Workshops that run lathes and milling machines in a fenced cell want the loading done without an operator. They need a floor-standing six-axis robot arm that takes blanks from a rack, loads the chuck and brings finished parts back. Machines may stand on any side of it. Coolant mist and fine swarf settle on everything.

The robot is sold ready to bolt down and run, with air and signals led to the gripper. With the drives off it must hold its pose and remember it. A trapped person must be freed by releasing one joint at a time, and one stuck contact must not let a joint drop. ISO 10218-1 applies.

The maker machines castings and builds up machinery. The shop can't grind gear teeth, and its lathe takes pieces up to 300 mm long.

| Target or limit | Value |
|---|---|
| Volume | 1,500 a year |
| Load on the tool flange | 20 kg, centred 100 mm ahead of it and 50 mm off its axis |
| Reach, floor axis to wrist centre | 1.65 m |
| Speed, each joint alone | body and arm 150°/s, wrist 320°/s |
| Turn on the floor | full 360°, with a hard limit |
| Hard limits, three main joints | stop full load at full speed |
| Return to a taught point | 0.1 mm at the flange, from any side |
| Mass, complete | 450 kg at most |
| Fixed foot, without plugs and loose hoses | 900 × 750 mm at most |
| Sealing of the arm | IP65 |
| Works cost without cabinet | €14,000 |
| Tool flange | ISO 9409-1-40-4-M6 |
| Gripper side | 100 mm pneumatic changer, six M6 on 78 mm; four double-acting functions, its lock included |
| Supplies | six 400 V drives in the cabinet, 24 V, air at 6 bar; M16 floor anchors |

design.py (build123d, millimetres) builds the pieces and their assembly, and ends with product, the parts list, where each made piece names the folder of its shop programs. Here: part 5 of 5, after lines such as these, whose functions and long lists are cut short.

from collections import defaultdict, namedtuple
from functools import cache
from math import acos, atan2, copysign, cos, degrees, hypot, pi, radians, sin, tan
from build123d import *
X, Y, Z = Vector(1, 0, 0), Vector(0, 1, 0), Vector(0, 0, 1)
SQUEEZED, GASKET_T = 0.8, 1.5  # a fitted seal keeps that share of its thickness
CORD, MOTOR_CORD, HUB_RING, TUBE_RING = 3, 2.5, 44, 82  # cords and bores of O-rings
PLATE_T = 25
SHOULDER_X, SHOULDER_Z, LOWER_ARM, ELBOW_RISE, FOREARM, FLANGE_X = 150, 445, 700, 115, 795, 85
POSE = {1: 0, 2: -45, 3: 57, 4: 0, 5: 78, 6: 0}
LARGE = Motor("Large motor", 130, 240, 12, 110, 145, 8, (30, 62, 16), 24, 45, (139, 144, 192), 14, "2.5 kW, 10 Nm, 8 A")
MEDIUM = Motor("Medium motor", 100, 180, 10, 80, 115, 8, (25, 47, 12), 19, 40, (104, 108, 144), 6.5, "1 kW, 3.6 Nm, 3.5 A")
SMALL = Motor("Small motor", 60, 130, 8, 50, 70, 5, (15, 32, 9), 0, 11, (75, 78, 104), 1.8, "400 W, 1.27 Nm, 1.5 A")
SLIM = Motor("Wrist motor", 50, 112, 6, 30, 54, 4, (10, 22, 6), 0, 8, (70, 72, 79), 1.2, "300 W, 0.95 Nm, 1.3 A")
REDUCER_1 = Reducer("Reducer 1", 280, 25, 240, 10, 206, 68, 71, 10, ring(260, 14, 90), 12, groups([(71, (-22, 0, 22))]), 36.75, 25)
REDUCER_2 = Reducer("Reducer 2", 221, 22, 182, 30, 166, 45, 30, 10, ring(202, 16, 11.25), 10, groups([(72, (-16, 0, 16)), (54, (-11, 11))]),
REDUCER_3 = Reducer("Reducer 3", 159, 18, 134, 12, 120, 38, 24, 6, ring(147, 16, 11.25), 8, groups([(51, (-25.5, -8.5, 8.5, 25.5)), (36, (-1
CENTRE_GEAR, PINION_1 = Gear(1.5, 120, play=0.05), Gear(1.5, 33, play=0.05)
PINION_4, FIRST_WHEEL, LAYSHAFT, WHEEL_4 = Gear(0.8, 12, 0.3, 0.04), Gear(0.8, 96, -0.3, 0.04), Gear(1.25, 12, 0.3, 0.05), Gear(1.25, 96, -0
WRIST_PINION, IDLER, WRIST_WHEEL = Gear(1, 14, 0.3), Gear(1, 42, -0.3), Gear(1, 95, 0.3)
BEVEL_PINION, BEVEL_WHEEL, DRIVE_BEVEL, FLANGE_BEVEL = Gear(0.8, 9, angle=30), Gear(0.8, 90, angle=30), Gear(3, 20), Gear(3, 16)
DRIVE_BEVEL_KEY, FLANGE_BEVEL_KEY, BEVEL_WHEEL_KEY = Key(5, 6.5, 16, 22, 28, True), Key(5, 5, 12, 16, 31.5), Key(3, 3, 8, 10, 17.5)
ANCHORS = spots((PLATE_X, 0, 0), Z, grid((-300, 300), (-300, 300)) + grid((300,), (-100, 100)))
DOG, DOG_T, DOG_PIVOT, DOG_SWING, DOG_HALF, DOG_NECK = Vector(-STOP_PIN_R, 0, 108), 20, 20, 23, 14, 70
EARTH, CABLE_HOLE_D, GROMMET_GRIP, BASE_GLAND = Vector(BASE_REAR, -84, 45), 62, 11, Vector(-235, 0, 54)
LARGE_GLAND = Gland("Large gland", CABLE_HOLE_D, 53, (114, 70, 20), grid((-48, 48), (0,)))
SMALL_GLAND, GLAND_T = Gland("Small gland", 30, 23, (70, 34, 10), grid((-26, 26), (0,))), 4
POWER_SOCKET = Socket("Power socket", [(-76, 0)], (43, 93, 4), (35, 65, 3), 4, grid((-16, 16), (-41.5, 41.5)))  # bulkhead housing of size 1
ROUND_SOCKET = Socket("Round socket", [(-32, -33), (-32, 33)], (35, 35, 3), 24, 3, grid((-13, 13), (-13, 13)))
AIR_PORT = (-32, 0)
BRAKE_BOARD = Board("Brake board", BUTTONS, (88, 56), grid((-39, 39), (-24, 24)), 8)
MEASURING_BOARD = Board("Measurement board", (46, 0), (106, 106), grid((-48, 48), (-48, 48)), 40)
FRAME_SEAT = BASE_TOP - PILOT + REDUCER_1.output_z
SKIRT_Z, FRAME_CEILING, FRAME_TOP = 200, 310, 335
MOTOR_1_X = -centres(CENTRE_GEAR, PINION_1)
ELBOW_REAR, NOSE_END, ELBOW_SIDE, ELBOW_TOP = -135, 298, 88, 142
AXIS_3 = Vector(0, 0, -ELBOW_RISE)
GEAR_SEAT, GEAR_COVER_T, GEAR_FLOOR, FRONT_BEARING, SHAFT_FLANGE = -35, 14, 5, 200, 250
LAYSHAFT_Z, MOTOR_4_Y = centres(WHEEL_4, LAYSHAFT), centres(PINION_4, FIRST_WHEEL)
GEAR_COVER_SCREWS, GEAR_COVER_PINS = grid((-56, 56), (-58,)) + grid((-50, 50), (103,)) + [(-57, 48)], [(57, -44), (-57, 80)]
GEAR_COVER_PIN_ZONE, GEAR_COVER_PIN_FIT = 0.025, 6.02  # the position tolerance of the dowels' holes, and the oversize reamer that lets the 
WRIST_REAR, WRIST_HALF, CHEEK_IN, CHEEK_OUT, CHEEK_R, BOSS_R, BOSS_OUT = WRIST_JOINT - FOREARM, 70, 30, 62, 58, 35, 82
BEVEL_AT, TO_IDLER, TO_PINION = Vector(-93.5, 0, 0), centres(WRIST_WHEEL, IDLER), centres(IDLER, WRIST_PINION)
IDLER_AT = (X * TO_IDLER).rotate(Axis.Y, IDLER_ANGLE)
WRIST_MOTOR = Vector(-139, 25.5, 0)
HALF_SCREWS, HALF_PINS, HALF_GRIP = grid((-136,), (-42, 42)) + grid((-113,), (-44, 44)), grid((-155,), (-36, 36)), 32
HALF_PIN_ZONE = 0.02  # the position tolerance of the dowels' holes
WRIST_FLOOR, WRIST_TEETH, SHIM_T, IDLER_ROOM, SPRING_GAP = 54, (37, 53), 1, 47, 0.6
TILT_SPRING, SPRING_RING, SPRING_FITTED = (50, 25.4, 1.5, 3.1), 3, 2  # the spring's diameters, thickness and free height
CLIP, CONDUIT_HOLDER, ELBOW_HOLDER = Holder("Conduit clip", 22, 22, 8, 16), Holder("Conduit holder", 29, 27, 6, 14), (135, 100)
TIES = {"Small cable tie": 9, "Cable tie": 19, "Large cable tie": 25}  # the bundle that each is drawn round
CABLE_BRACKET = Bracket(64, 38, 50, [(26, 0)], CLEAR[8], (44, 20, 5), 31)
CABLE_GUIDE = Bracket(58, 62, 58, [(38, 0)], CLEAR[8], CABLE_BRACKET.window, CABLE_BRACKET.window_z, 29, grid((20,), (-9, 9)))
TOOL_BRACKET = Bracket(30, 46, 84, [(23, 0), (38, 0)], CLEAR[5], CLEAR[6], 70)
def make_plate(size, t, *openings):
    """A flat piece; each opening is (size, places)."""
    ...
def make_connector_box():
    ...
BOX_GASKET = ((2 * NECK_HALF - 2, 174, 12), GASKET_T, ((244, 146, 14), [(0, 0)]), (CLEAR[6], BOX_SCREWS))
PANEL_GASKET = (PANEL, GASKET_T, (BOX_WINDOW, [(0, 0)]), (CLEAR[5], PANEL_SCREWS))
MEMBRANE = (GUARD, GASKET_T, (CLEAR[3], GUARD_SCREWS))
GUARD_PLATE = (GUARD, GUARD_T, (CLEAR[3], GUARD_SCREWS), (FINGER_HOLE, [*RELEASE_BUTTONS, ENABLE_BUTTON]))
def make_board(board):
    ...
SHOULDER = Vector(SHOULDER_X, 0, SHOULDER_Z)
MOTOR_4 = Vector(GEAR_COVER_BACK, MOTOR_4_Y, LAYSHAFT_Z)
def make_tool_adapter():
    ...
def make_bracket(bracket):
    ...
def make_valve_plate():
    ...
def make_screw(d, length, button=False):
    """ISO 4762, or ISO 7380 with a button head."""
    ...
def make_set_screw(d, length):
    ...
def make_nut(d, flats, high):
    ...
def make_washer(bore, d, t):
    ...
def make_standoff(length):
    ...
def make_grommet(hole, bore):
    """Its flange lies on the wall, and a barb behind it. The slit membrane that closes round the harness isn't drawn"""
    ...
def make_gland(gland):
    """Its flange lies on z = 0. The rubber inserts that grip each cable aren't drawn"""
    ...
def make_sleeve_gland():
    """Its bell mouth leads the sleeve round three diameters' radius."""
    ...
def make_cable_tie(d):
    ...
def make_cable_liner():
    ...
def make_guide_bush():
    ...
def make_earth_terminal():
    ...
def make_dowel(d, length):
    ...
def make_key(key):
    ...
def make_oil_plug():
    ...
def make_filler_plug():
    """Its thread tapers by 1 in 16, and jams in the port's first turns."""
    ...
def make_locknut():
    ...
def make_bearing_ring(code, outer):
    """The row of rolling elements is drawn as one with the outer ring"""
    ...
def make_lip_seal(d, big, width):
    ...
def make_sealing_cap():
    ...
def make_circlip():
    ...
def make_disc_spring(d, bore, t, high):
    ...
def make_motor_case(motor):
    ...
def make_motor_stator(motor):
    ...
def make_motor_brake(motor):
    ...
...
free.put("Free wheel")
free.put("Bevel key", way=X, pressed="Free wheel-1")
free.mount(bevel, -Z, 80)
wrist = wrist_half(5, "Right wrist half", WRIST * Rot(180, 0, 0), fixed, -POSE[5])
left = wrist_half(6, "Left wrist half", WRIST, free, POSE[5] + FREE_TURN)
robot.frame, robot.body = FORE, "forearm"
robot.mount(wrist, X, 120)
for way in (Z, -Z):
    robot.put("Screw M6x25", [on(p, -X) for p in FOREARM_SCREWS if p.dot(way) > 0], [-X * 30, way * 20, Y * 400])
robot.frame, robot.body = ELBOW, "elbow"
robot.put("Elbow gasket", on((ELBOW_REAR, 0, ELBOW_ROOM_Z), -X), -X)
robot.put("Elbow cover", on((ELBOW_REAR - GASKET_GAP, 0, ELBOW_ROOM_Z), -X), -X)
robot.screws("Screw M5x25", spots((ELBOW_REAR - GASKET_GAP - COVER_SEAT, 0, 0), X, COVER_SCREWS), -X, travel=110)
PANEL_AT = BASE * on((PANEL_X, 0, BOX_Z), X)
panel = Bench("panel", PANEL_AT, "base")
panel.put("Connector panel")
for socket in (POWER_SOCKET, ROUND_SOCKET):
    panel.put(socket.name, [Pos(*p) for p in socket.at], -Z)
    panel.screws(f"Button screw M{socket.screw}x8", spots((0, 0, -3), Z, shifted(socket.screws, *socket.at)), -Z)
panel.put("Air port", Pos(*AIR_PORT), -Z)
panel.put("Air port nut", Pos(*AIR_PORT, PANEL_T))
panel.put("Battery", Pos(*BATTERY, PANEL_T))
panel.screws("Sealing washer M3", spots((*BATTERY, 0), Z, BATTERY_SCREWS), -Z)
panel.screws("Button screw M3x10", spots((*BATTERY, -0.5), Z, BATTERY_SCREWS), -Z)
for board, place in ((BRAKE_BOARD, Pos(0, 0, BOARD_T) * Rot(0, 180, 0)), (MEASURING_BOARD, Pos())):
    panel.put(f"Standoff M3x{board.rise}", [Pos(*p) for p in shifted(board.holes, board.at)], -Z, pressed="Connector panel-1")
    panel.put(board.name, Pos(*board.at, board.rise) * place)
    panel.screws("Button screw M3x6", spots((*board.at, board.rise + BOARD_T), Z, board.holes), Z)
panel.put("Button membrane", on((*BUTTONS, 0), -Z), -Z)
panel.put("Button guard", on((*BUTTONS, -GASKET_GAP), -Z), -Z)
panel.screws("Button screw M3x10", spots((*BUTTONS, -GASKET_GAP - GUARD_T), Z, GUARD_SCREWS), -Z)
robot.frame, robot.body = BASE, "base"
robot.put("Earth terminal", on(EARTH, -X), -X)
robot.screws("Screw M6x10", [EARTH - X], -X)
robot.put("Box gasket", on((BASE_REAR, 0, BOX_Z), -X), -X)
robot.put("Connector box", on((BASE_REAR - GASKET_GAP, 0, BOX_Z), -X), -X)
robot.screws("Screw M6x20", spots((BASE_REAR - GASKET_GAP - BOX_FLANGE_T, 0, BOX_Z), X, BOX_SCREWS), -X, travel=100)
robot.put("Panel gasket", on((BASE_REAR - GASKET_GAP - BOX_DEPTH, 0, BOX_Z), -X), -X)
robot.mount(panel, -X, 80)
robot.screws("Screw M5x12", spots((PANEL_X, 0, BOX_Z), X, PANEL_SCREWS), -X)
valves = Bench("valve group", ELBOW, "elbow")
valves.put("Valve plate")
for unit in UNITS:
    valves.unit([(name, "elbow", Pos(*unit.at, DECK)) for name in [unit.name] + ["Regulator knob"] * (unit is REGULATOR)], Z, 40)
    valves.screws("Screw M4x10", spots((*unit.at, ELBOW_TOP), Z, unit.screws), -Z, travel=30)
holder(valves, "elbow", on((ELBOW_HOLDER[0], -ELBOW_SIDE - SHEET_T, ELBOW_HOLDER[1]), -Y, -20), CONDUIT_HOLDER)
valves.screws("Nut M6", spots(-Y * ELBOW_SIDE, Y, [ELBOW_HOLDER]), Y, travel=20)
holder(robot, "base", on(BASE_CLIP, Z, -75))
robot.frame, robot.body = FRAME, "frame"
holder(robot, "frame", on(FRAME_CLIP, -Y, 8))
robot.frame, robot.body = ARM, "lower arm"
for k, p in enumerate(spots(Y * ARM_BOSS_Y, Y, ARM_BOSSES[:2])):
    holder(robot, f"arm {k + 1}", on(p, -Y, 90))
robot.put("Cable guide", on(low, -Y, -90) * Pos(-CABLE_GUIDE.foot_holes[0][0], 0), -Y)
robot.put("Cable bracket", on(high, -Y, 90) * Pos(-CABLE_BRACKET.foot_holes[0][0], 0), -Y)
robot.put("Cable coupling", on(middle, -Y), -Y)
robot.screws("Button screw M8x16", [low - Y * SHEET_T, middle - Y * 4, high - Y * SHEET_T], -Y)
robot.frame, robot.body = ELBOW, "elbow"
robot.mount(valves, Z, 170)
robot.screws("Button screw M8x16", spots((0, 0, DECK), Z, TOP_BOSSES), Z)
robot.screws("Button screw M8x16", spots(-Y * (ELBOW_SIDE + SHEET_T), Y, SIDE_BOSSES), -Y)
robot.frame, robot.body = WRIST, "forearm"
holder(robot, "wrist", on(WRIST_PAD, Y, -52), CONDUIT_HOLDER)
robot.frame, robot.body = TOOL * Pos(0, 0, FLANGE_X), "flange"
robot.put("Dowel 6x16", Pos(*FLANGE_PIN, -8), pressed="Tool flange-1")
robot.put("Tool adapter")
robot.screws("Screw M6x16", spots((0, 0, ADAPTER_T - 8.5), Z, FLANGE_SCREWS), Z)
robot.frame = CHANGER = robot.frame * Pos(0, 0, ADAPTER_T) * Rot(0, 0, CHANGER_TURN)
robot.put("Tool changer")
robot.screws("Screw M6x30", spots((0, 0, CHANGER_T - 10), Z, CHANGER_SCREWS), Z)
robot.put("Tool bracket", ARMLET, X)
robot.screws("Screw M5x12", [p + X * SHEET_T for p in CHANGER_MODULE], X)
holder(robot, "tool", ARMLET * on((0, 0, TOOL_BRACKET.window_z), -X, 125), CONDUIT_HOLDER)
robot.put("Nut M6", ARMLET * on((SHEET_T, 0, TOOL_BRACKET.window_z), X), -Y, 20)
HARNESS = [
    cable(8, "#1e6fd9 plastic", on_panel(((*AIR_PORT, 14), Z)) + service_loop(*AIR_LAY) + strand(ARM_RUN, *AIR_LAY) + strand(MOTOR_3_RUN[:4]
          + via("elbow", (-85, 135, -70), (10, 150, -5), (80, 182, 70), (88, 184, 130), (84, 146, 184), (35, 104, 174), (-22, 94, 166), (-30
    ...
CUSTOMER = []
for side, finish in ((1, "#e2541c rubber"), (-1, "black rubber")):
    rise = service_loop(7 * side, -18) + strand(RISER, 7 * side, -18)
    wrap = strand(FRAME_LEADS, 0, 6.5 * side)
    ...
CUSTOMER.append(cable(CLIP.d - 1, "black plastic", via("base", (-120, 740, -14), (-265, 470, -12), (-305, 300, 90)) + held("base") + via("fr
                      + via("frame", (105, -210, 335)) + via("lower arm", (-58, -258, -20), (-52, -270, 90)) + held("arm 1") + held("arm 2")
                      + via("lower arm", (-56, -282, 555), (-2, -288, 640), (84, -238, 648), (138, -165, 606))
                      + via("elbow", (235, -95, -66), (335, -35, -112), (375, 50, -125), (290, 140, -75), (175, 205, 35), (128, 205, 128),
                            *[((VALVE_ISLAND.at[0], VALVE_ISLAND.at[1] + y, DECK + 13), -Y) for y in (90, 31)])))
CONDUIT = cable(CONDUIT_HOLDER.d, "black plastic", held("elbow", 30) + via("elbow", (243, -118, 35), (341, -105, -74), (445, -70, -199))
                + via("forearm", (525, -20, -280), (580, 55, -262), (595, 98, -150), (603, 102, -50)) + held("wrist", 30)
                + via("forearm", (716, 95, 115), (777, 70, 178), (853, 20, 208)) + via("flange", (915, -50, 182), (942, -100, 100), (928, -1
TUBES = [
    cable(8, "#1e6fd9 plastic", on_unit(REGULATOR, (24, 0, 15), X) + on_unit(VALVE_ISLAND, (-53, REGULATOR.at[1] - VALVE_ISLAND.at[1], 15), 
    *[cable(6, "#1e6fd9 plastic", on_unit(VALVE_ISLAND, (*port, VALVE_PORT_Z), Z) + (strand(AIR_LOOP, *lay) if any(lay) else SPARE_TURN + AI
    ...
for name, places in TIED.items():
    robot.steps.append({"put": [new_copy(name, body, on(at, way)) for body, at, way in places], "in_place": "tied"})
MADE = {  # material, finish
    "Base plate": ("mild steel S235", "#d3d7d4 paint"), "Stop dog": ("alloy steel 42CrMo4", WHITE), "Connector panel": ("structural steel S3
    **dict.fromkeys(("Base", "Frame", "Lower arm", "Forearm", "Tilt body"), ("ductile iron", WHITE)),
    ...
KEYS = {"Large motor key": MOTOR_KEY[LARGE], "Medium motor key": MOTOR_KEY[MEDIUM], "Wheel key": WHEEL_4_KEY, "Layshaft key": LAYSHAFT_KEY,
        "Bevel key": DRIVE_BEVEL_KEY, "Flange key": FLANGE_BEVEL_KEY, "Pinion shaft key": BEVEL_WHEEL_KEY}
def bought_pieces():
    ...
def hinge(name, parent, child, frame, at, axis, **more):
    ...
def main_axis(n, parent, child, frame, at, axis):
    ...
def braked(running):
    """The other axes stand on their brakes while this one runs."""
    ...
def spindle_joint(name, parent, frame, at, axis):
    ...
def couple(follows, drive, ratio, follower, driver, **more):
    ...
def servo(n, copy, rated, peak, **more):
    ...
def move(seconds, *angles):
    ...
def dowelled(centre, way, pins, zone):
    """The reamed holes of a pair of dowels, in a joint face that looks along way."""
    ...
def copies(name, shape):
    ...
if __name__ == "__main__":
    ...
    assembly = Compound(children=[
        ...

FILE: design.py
        *copies("Brake board", make_board(BRAKE_BOARD)),  # Brake board
        *copies("Measurement board", make_board(MEASURING_BOARD)),  # Measurement board
        *copies("Button membrane", make_plate(*MEMBRANE)),  # Button membrane
        *copies("Button guard", make_plate(*GUARD_PLATE)),  # Button guard
        *copies("Box gasket", make_plate(*BOX_GASKET)),  # Box gasket
        *copies("Connector box", make_connector_box()),  # Connector box
        *copies("Panel gasket", make_plate(*PANEL_GASKET)),  # Panel gasket

        *copies("Valve plate", make_valve_plate()),  # Valve plate
        *copies("Cable bracket", make_bracket(CABLE_BRACKET)),  # Cable bracket
        *copies("Cable guide", make_bracket(CABLE_GUIDE)),  # Cable guide
        *copies("Tool adapter", make_tool_adapter()),  # Tool adapter
        *copies("Tool bracket", make_bracket(TOOL_BRACKET)),  # Tool bracket
        *copies("Air port", make_air_port()),  # Air port
        *copies("Air port nut", make_nut(14, 17, 4)),  # Air port nut
        *copies("Battery", make_battery()),  # Battery
        *copies("Bearing 7201 inner", make_bearing_ring("7201", outer=False)),  # Bearing 7201 inner
        *copies("Bearing 7201 outer", make_bearing_ring("7201", outer=True)),  # Bearing 7201 outer
        *copies("Bearing 6000 inner", make_bearing_ring("6000", outer=False)),  # Bearing 6000 inner
        *copies("Bearing 6000 outer", make_bearing_ring("6000", outer=True)),  # Bearing 6000 outer
        *copies("Bearing 16008 inner", make_bearing_ring("16008", outer=False)),  # Bearing 16008 inner
        *copies("Bearing 16008 outer", make_bearing_ring("16008", outer=True)),  # Bearing 16008 outer
        *copies("Bearing 6816 inner", make_bearing_ring("6816", outer=False)),  # Bearing 6816 inner
        *copies("Bearing 6816 outer", make_bearing_ring("6816", outer=True)),  # Bearing 6816 outer
        *copies("Bearing 6903 inner", make_bearing_ring("6903", outer=False)),  # Bearing 6903 inner
        *copies("Bearing 6903 outer", make_bearing_ring("6903", outer=True)),  # Bearing 6903 outer
        *copies("Bearing 7011 inner", make_bearing_ring("7011", outer=False)),  # Bearing 7011 inner
        *copies("Bearing 7011 outer", make_bearing_ring("7011", outer=True)),  # Bearing 7011 outer
        *copies("Bearing 7012 inner", make_bearing_ring("7012", outer=False)),  # Bearing 7012 inner
        *copies("Bearing 7012 outer", make_bearing_ring("7012", outer=True)),  # Bearing 7012 outer
        *copies("Bearing 7905 inner", make_bearing_ring("7905", outer=False)),  # Bearing 7905 inner
        *copies("Bearing 7905 outer", make_bearing_ring("7905", outer=True)),  # Bearing 7905 outer
        *copies("Bearing 32006 inner", make_bearing_ring("32006", outer=False)),  # Bearing 32006 inner
        *copies("Bearing 32006 outer", make_bearing_ring("32006", outer=True)),  # Bearing 32006 outer
        *copies("Bevel key", make_key(KEYS["Bevel key"])),  # Bevel key
        *copies("Bevel washer", make_washer(5.3, 24, 2)),  # Bevel washer
        *copies("Cable coupling", make_cable_coupling()),  # Cable coupling
        *copies("Cable liner", make_cable_liner()),  # Cable liner
        *copies("Cable tie", make_cable_tie(TIES["Cable tie"])),  # Cable tie
        *copies("Small cable tie", make_cable_tie(TIES["Small cable tie"])),  # Small cable tie
        *copies("Large cable tie", make_cable_tie(TIES["Large cable tie"])),  # Large cable tie
        *copies("Circlip", make_circlip()),  # Circlip
        *copies("Conduit clip", make_conduit_holder(CLIP)),  # Conduit clip
        *copies("Conduit holder", make_conduit_holder(CONDUIT_HOLDER)),  # Conduit holder
        *copies("Disc spring", make_disc_spring(25.7, 14.3, 0.4, SPRING_GAP + 0.3)),  # Disc spring
        *copies("Tilt spring", make_disc_spring(*TILT_SPRING[:3], SPRING_FITTED)),  # Tilt spring
        *copies("Distribution box", make_distribution_box()),  # Distribution box
        *copies("Earth terminal", make_earth_terminal()),  # Earth terminal
        *copies("Filler plug", make_filler_plug()),  # Filler plug
        *copies("Flange key", make_key(KEYS["Flange key"])),  # Flange key
        *copies("Guide bush", make_guide_bush()),  # Guide bush
        *copies("Large gland", make_gland(LARGE_GLAND)),  # Large gland
        *copies("Large grommet", make_grommet(CABLE_HOLE_D, 53)),  # Large grommet
        *copies("Large motor bearing", make_motor_bearing(LARGE)),  # Large motor bearing
        *copies("Large motor brake", make_motor_brake(LARGE)),  # Large motor brake
        *copies("Large motor case", make_motor_case(LARGE)),  # Large motor case
        *copies("Large motor cover", make_motor_cover(LARGE)),  # Large motor cover
        *copies("Large motor key", make_key(KEYS["Large motor key"])),  # Large motor key
        *copies("Large motor resolver", make_motor_resolver(LARGE)),  # Large motor resolver
        *copies("Large motor rotor", make_motor_rotor(LARGE)),  # Large motor rotor
        *copies("Large motor stator", make_motor_stator(LARGE)),  # Large motor stator
        *copies("Layshaft key", make_key(KEYS["Layshaft key"])),  # Layshaft key
        *copies("Locknut", make_locknut()),  # Locknut
        *copies("Medium motor bearing", make_motor_bearing(MEDIUM)),  # Medium motor bearing
        *copies("Medium motor brake", make_motor_brake(MEDIUM)),  # Medium motor brake
        *copies("Medium motor case", make_motor_case(MEDIUM)),  # Medium motor case
        *copies("Medium motor cover", make_motor_cover(MEDIUM)),  # Medium motor cover
        *copies("Medium motor key", make_key(KEYS["Medium motor key"])),  # Medium motor key
        *copies("Medium motor resolver", make_motor_resolver(MEDIUM)),  # Medium motor resolver
        *copies("Medium motor rotor", make_motor_rotor(MEDIUM)),  # Medium motor rotor
        *copies("Medium motor stator", make_motor_stator(MEDIUM)),  # Medium motor stator
        *copies("O-ring 10x2.5", make_o_ring(10, 2.5)),  # O-ring 10x2.5
        *copies("O-ring 25x2.5", make_o_ring(25, 2.5)),  # O-ring 25x2.5
        *copies("O-ring 44x3", make_o_ring(44, 3)),  # O-ring 44x3
        *copies("O-ring 45x2.5", make_o_ring(45, 2.5)),  # O-ring 45x2.5
        *copies("O-ring 82x3", make_o_ring(82, 3)),  # O-ring 82x3
        *copies("O-ring 85x2.5", make_o_ring(85, 2.5)),  # O-ring 85x2.5
        *copies("O-ring 115x2.5", make_o_ring(115, 2.5)),  # O-ring 115x2.5
        *copies("Oil plug", make_oil_plug()),  # Oil plug
        *copies("Pinion shaft key", make_key(KEYS["Pinion shaft key"])),  # Pinion shaft key
        *copies("Pinion shaft washer", make_washer(4.3, 16, 2)),  # Pinion shaft washer
        *copies("Pinion washer", make_washer(6.4, 32, 3)),  # Pinion washer
        *copies("Power socket", make_socket(POWER_SOCKET)),  # Power socket
        *copies("Pressure switch", make_pressure_switch()),  # Pressure switch
        *copies("Reducer 1 O-ring", make_o_ring(REDUCER_1.body_d - 2 * SQUEEZED * CORD, CORD)),  # Reducer 1 O-ring
        *copies("Reducer 1 case", make_reducer_case(REDUCER_1)),  # Reducer 1 case
        *copies("Reducer 1 centre gear", make_centre_gear()),  # Reducer 1 centre gear
        *copies("Reducer 1 output", make_reducer_output(REDUCER_1)),  # Reducer 1 output
        *copies("Reducer 2 O-ring", make_o_ring(REDUCER_2.body_d - 2 * SQUEEZED * CORD, CORD)),  # Reducer 2 O-ring
        *copies("Reducer 2 case", make_reducer_case(REDUCER_2)),  # Reducer 2 case
        *copies("Reducer 2 input gear", make_input_gear(REDUCER_2, LARGE)),  # Reducer 2 input gear
        *copies("Reducer 2 output", make_reducer_output(REDUCER_2)),  # Reducer 2 output
        *copies("Reducer 3 O-ring", make_o_ring(REDUCER_3.body_d - 2 * SQUEEZED * CORD, CORD)),  # Reducer 3 O-ring
        *copies("Reducer 3 case", make_reducer_case(REDUCER_3)),  # Reducer 3 case
        *copies("Reducer 3 input gear", make_input_gear(REDUCER_3, MEDIUM)),  # Reducer 3 input gear
        *copies("Reducer 3 output", make_reducer_output(REDUCER_3)),  # Reducer 3 output
        *copies("Regulator", make_regulator()),  # Regulator
        *copies("Regulator knob", make_regulator_knob()),  # Regulator knob
        *copies("Round socket", make_socket(ROUND_SOCKET)),  # Round socket
        *copies("Seal 30x42x6", make_lip_seal(30, 42, 6)),  # Seal 30x42x6
        *copies("Seal 50x65x8", make_lip_seal(50, 65, 8)),  # Seal 50x65x8
        *copies("Seal 65x80x8", make_lip_seal(65, 80, 8)),  # Seal 65x80x8
        *copies("Seal 70x95x10", make_lip_seal(70, 95, 10)),  # Seal 70x95x10
        *copies("Seal 85x100x6", make_lip_seal(85, 100, 6)),  # Seal 85x100x6
        *copies("Sealing cap", make_sealing_cap()),  # Sealing cap
        *copies("Sealing washer M3", make_washer(3.2, 7, 0.5)),  # Sealing washer M3
        *copies("Sealing washer M4", make_washer(4.3, 9, 0.8)),  # Sealing washer M4
        *copies("Set screw M4x4", make_set_screw(4, 4)),  # Set screw M4x4
        *copies("Set screw M6x6", make_set_screw(6, 6)),  # Set screw M6x6
        *copies("Shim ring 12x18x1", make_washer(12.1, 18, SHIM_T)),  # Shim ring 12x18x1
        *copies("Shim ring 16x22x1", make_washer(16.1, 22, SHIM_T)),  # Shim ring 16x22x1
        *copies("Shim ring 17x24x1", make_washer(17.1, 24, SHIM_T)),  # Shim ring 17x24x1
        *copies("Shim ring 20x28x1", make_washer(20.1, 27.8, SHIM_T)),  # Shim ring 20x28x1
        *copies("Shim ring 22x32x1", make_washer(22.1, 31.8, SHIM_T)),  # Shim ring 22x32x1
        *copies("Shim ring 45x55x1", make_washer(45.1, 54.8, SHIM_T)),  # Shim ring 45x55x1
        *copies("Shim ring 45x55x3", make_washer(45.1, 54.8, SPRING_RING)),  # Shim ring 45x55x3
        *copies("Shim ring 55x68x2", make_washer(55.1, 68, 2)),  # Shim ring 55x68x2
        *copies("Sleeve gland", make_sleeve_gland()),  # Sleeve gland
        *copies("Small gland", make_gland(SMALL_GLAND)),  # Small gland
        *copies("Small motor bearing", make_motor_bearing(SMALL)),  # Small motor bearing
        *copies("Small motor brake", make_motor_brake(SMALL)),  # Small motor brake
        *copies("Small motor case", make_motor_case(SMALL)),  # Small motor case
        *copies("Small motor cover", make_motor_cover(SMALL)),  # Small motor cover
        *copies("Small motor resolver", make_motor_resolver(SMALL)),  # Small motor resolver
        *copies("Small motor rotor", make_motor_rotor(SMALL)),  # Small motor rotor
        *copies("Small motor stator", make_motor_stator(SMALL)),  # Small motor stator
        *copies("Standoff M3x8", make_standoff(8)),  # Standoff M3x8
        *copies("Standoff M3x40", make_standoff(40)),  # Standoff M3x40
        *copies("Terminal block", make_terminal_block()),  # Terminal block
        *copies("Tool changer", make_tool_changer()),  # Tool changer
        *copies("Valve island", make_valve_island()),  # Valve island
        *copies("Wheel key", make_key(KEYS["Wheel key"])),  # Wheel key
        *copies("Wrist motor bearing", make_motor_bearing(SLIM)),  # Wrist motor bearing
        *copies("Wrist motor brake", make_motor_brake(SLIM)),  # Wrist motor brake
        *copies("Wrist motor case", make_motor_case(SLIM)),  # Wrist motor case
        *copies("Wrist motor cover", make_motor_cover(SLIM)),  # Wrist motor cover
        *copies("Wrist motor resolver", make_motor_resolver(SLIM)),  # Wrist motor resolver
        *copies("Wrist motor rotor", make_motor_rotor(SLIM)),  # Wrist motor rotor
        *copies("Wrist motor stator", make_motor_stator(SLIM)),  # Wrist motor stator
        *copies("Anchor screw", make_screw(16, PLATE_T)),  # Anchor screw
        *copies("Button screw M3x6", make_screw(3, 6, button=True)),  # Button screw M3x6
        *copies("Button screw M3x8", make_screw(3, 8, button=True)),  # Button screw M3x8
        *copies("Button screw M3x10", make_screw(3, 10, button=True)),  # Button screw M3x10
        *copies("Button screw M4x8", make_screw(4, 8, button=True)),  # Button screw M4x8
        *copies("Button screw M4x12", make_screw(4, 12, button=True)),  # Button screw M4x12
        *copies("Button screw M4x16", make_screw(4, 16, button=True)),  # Button screw M4x16
        *copies("Button screw M6x14", make_screw(6, 14, button=True)),  # Button screw M6x14
        *copies("Button screw M8x16", make_screw(8, 16, button=True)),  # Button screw M8x16
        *copies("Dowel 6x16", make_dowel(6, 16)),  # Dowel 6x16
        *copies("Dowel 6x30", make_dowel(6, 30)),  # Dowel 6x30
        *copies("Dowel 6x50", make_dowel(6, 50)),  # Dowel 6x50
        *copies("Nut M6", make_nut(6, 10, 5.2)),  # Nut M6
        *copies("Screw M4x10", make_screw(4, 10)),  # Screw M4x10
        *copies("Screw M4x12", make_screw(4, 12)),  # Screw M4x12
        *copies("Screw M5x12", make_screw(5, 12)),  # Screw M5x12
        *copies("Screw M5x16", make_screw(5, 16)),  # Screw M5x16
        *copies("Screw M5x25", make_screw(5, 25)),  # Screw M5x25
        *copies("Screw M5x50", make_screw(5, 50)),  # Screw M5x50
        *copies("Screw M6x10", make_screw(6, 10)),  # Screw M6x10
        *copies("Screw M6x16", make_screw(6, 16)),  # Screw M6x16
        *copies("Screw M6x20", make_screw(6, 20)),  # Screw M6x20
        *copies("Screw M6x25", make_screw(6, 25)),  # Screw M6x25
        *copies("Screw M6x30", make_screw(6, 30)),  # Screw M6x30
        *copies("Screw M6x45", make_screw(6, 45)),  # Screw M6x45
        *copies("Screw M6x130", make_screw(6, 130)),  # Screw M6x130
        *copies("Screw M8x22", make_screw(8, 22)),  # Screw M8x22
        *copies("Screw M8x25", make_screw(8, 25)),  # Screw M8x25
        *copies("Screw M8x40", make_screw(8, 40)),  # Screw M8x40
        *copies("Screw M10x40", make_screw(10, 40)),  # Screw M10x40
        *copies("Screw M12x40", make_screw(12, 40)),  # Screw M12x40
        *copies("Screw M16x55", make_screw(16, 55)),  # Screw M16x55
        *copies("Washer M16", make_washer(17, 30, 3)),  # Washer M16
    ])

    ORIGIN = (0, 0, 0)
    ANCHOR_SCREWS = [f"Anchor screw-{k + 1}" for k in range(len(ANCHORS))]
    product = {
        "name": "Six-axis machine tending robot, 20 kg, 1.65 m",
        "yearly": 1500,
        "pieces": {name: {"folder": name.lower().replace(" ", "_"), "material": material, "finish": finish} for name, (material, finish) in MADE.items()} | bought_pieces(),
        "bodies": dict(BODIES),
        "joins": JOINS,
        "tolerances": {"Elbow housing": dowelled(X * GEAR_SEAT, -X, GEAR_COVER_PINS, GEAR_COVER_PIN_ZONE),
                       "Gear cover": dowelled(X * GEAR_SEAT, X, GEAR_COVER_PINS, GEAR_COVER_PIN_ZONE),
                       **dict.fromkeys(("Right wrist half", "Left wrist half"), dowelled(ORIGIN, -Y, HALF_PINS, HALF_PIN_ZONE))},
        "joints": [
            main_axis(1, "base", "frame", BASE, (0, 0, FRAME_SEAT), Z),
            main_axis(2, "frame", "lower arm", ARM, ORIGIN, Y),  # past +146 degrees the arm meets the base plate; the rest needs a pedestal
            main_axis(3, "lower arm", "elbow", ELBOW, AXIS_3, Y),
            main_axis(4, "elbow", "forearm", FORE, (NOSE_END, 0, 0), X),
            main_axis(5, "forearm", "tilt", WRIST, ORIGIN, Y) | braked(5),
            main_axis(6, "tilt", "flange", TILT, (FLANGE_X, 0, 0), X) | braked(6),
            hinge("stop dog", "base", "stop dog", BASE, DOG, X, range=[-DOG_SWING, DOG_SWING]),
            spindle_joint("centre gear", "frame", FRAME, (0, 0, FRAME_CEILING), Z),
            spindle_joint("rotor 1", "frame", FRAME, (MOTOR_1_X, 0, FRAME_TOP), Z),
            spindle_joint("rotor 2", "frame", FRAME, SHOULDER, Y),
            spindle_joint("rotor 3", "elbow", ELBOW, AXIS_3, Y),
            spindle_joint("layshaft", "elbow", ELBOW, (0, 0, LAYSHAFT_Z), X),
            spindle_joint("rotor 4", "elbow", ELBOW, MOTOR_4, X),
            spindle_joint("drive bevel", "tilt", WRIST, Y * CHEEK_IN, Y),
            spindle_joint("free wheel", "forearm", WRIST, Y * WRIST_FLOOR, Y) | braked(6),
            *[joint for n, side in ((5, -1), (6, 1)) for joint in (
                spindle_joint(f"idler {n}", "forearm", WRIST, (IDLER_AT.X, side * 45, side * IDLER_AT.Z), Y),
                spindle_joint(f"pinion shaft {n}", "forearm", WRIST, (BEVEL_AT.X, side * 45, 0), Y),
                spindle_joint(f"rotor {n}", "forearm", WRIST, (WRIST_MOTOR.X, side * WRIST_MOTOR.Y, 0), X))],
        ],
        "loops": [{"between": ["drive bevel", "free wheel"], "at": point(free.frame, (DRIVE_BEVEL_KEY.shaft / 2, 0, DRIVE_BEVEL_KEY.z)), "axis": heading(WRIST, Y)}],
        "followers": [{"joint": "stop dog", "between": ["Stop dog-1", "Stop pin-1"], "pushed": True}],
        "couples": [
            couple("centre gear", "axis 1", -REDUCER_1.ratio, "Reducer 1 centre gear-1", "Reducer 1 output-1", unit=True),
            couple("rotor 1", "centre gear", -CENTRE_GEAR.z / PINION_1.z, "Axis 1 pinion-1", "Reducer 1 centre gear-1"),
            couple("rotor 2", "axis 2", REDUCER_2.ratio, "Reducer 2 input gear-1", "Reducer 2 output-1", unit=True),
            couple("rotor 3", "axis 3", -REDUCER_3.ratio, "Reducer 3 input gear-1", "Reducer 3 output-1", unit=True),
            couple("layshaft", "axis 4", -WHEEL_4.z / LAYSHAFT.z, "Axis 4 layshaft-1", "Axis 4 wheel-1"),
            couple("rotor 4", "layshaft", -FIRST_WHEEL.z / PINION_4.z, "Axis 4 pinion-1", "Axis 4 first wheel-1"),
            couple("drive bevel", "axis 6", -FLANGE_BEVEL.z / DRIVE_BEVEL.z, "Drive bevel-1", "Flange bevel-1"),
            *[pair for n, k, drive, wheel, side in ((5, 1, "axis 5", "Tilt wheel-1", -1), (6, 2, "free wheel", "Free wheel-1", 1)) for pair in (
                couple(f"idler {n}", drive, -WRIST_WHEEL.z / IDLER.z, f"Idler-{k}", wheel),
                couple(f"pinion shaft {n}", f"idler {n}", -IDLER.z / WRIST_PINION.z, f"Wrist pinion shaft-{k}", f"Idler-{k}"),
                couple(f"rotor {n}", f"pinion shaft {n}", -side * BEVEL_WHEEL.z / BEVEL_PINION.z, f"Wrist motor rotor-{k}", f"Bevel wheel-{k}"))],
        ],
        # Axes 1 to 3 are limited by their reducers. Axes 4 and 5 give the motor's torque x ratio (64 and 67.9) x 0.9; axis 6 is rated lower, as it
        # also loads axis 5 by 20/16 of its torque. The peaks of axes 4 to 6 keep the flanks under 1500 MPa.
        "drives": [servo(1, 1, 980, 2450), servo(2, 2, 1225, 3060), servo(3, 1, 410, 1030), servo(4, 1, 73, 150),
                   servo(5, 1, 58, 90), servo(6, 2, 28, 56, **{"with": "axis 5"})],
        "tools": [{"on": "Tool flange-1", "at": point(TILT, (FLANGE_X, 0, 0)), "payload_kg": 20}],

        # Supplies come from the controller cabinet, which holds the six drives and the two-channel stop circuit; a stop cuts the drives and the brake rail.
        #   Drives, 3 x 400 V: power socket -> one cable each to motors 1 and 2 (8 A, 24 A peak), 3 (3.5 A), 4 (1.5 A), 5 and 6 (1.3 A), with earth and brake pair.
        #   Earth: power socket -> two green-yellow wires -> screws of their own in the base and the lower arm; the panel is bonded by the socket's shell,
        #   the frame, the elbow and the wrist by their motors.
        #   Brake rail, 24 V 3 A: power socket -> brake board, with a blocking and a flywheel diode an axis -> brake pairs of the motor cables.
        #   Brake release, 24 V 3 A, which a stop leaves on, or a hand-held supply plugged in: its own poles of the power socket -> brake board's fuse ->
        #   enable contact -> that axis' contact -> its brake. A third pole lets the controller watch the line between the two contacts.
        #   Logic, 24 V 0.3 A, and serial link: lower round socket -> measurement board -> one 5 mm cable of three shielded pairs to each resolver (5 V, 10 kHz).
        #   Backup, 3.6 V: battery -> measurement board, which then excites and reads the resolvers in short pulses, to count their turns.
        #   User, 24 V 2 A, and field bus: upper round socket -> orange and black cable -> distribution box -> valves, terminals, pressure sensor.
        #   Tool signals, 24 V: cable coupling -> 7 mm cable in the conduit -> tool changer.
        #   Air, 6 bar: air port -> tube in the harness -> regulator with pressure sensor -> valve island -> eight tubes in the conduit -> tool changer;
        #   the hose along the lower arm leads the exhaust away.
        # What runs in the conduit is drawn only outside it, and the plugs on the cables' ends aren't drawn
        "cables": [*HARNESS, *CUSTOMER, CONDUIT, *TUBES],
        "order": robot.steps,
        "show": [move(1.3, 0, 25, 15, 0, 50, 0), move(0.8, 0, 0, 10, 0, 80, 90), move(1.6, 90, 20, 10, 90, -60, -90),
                 move(0.8, 100, 35, -10, 60, -45, 180), move(1.5, -40, 10, 20, 0, 60, 0), move(1.2, *POSE.values())],
        "stands": False,
        "part_of": "machine tending cell",
        "mounted": ["Base plate-1", *ANCHOR_SCREWS],
        "spec": {"grams": 368000, "mates": [["Tool flange-1", "PCD 40"]],
                 "flows": [{"of": "air", "bar": 6, "in": point(PANEL_AT, (*AIR_PORT, -22)), "out": point(PANEL_AT, (*AIR_PORT, 12)), "bore": 6}]},
    }
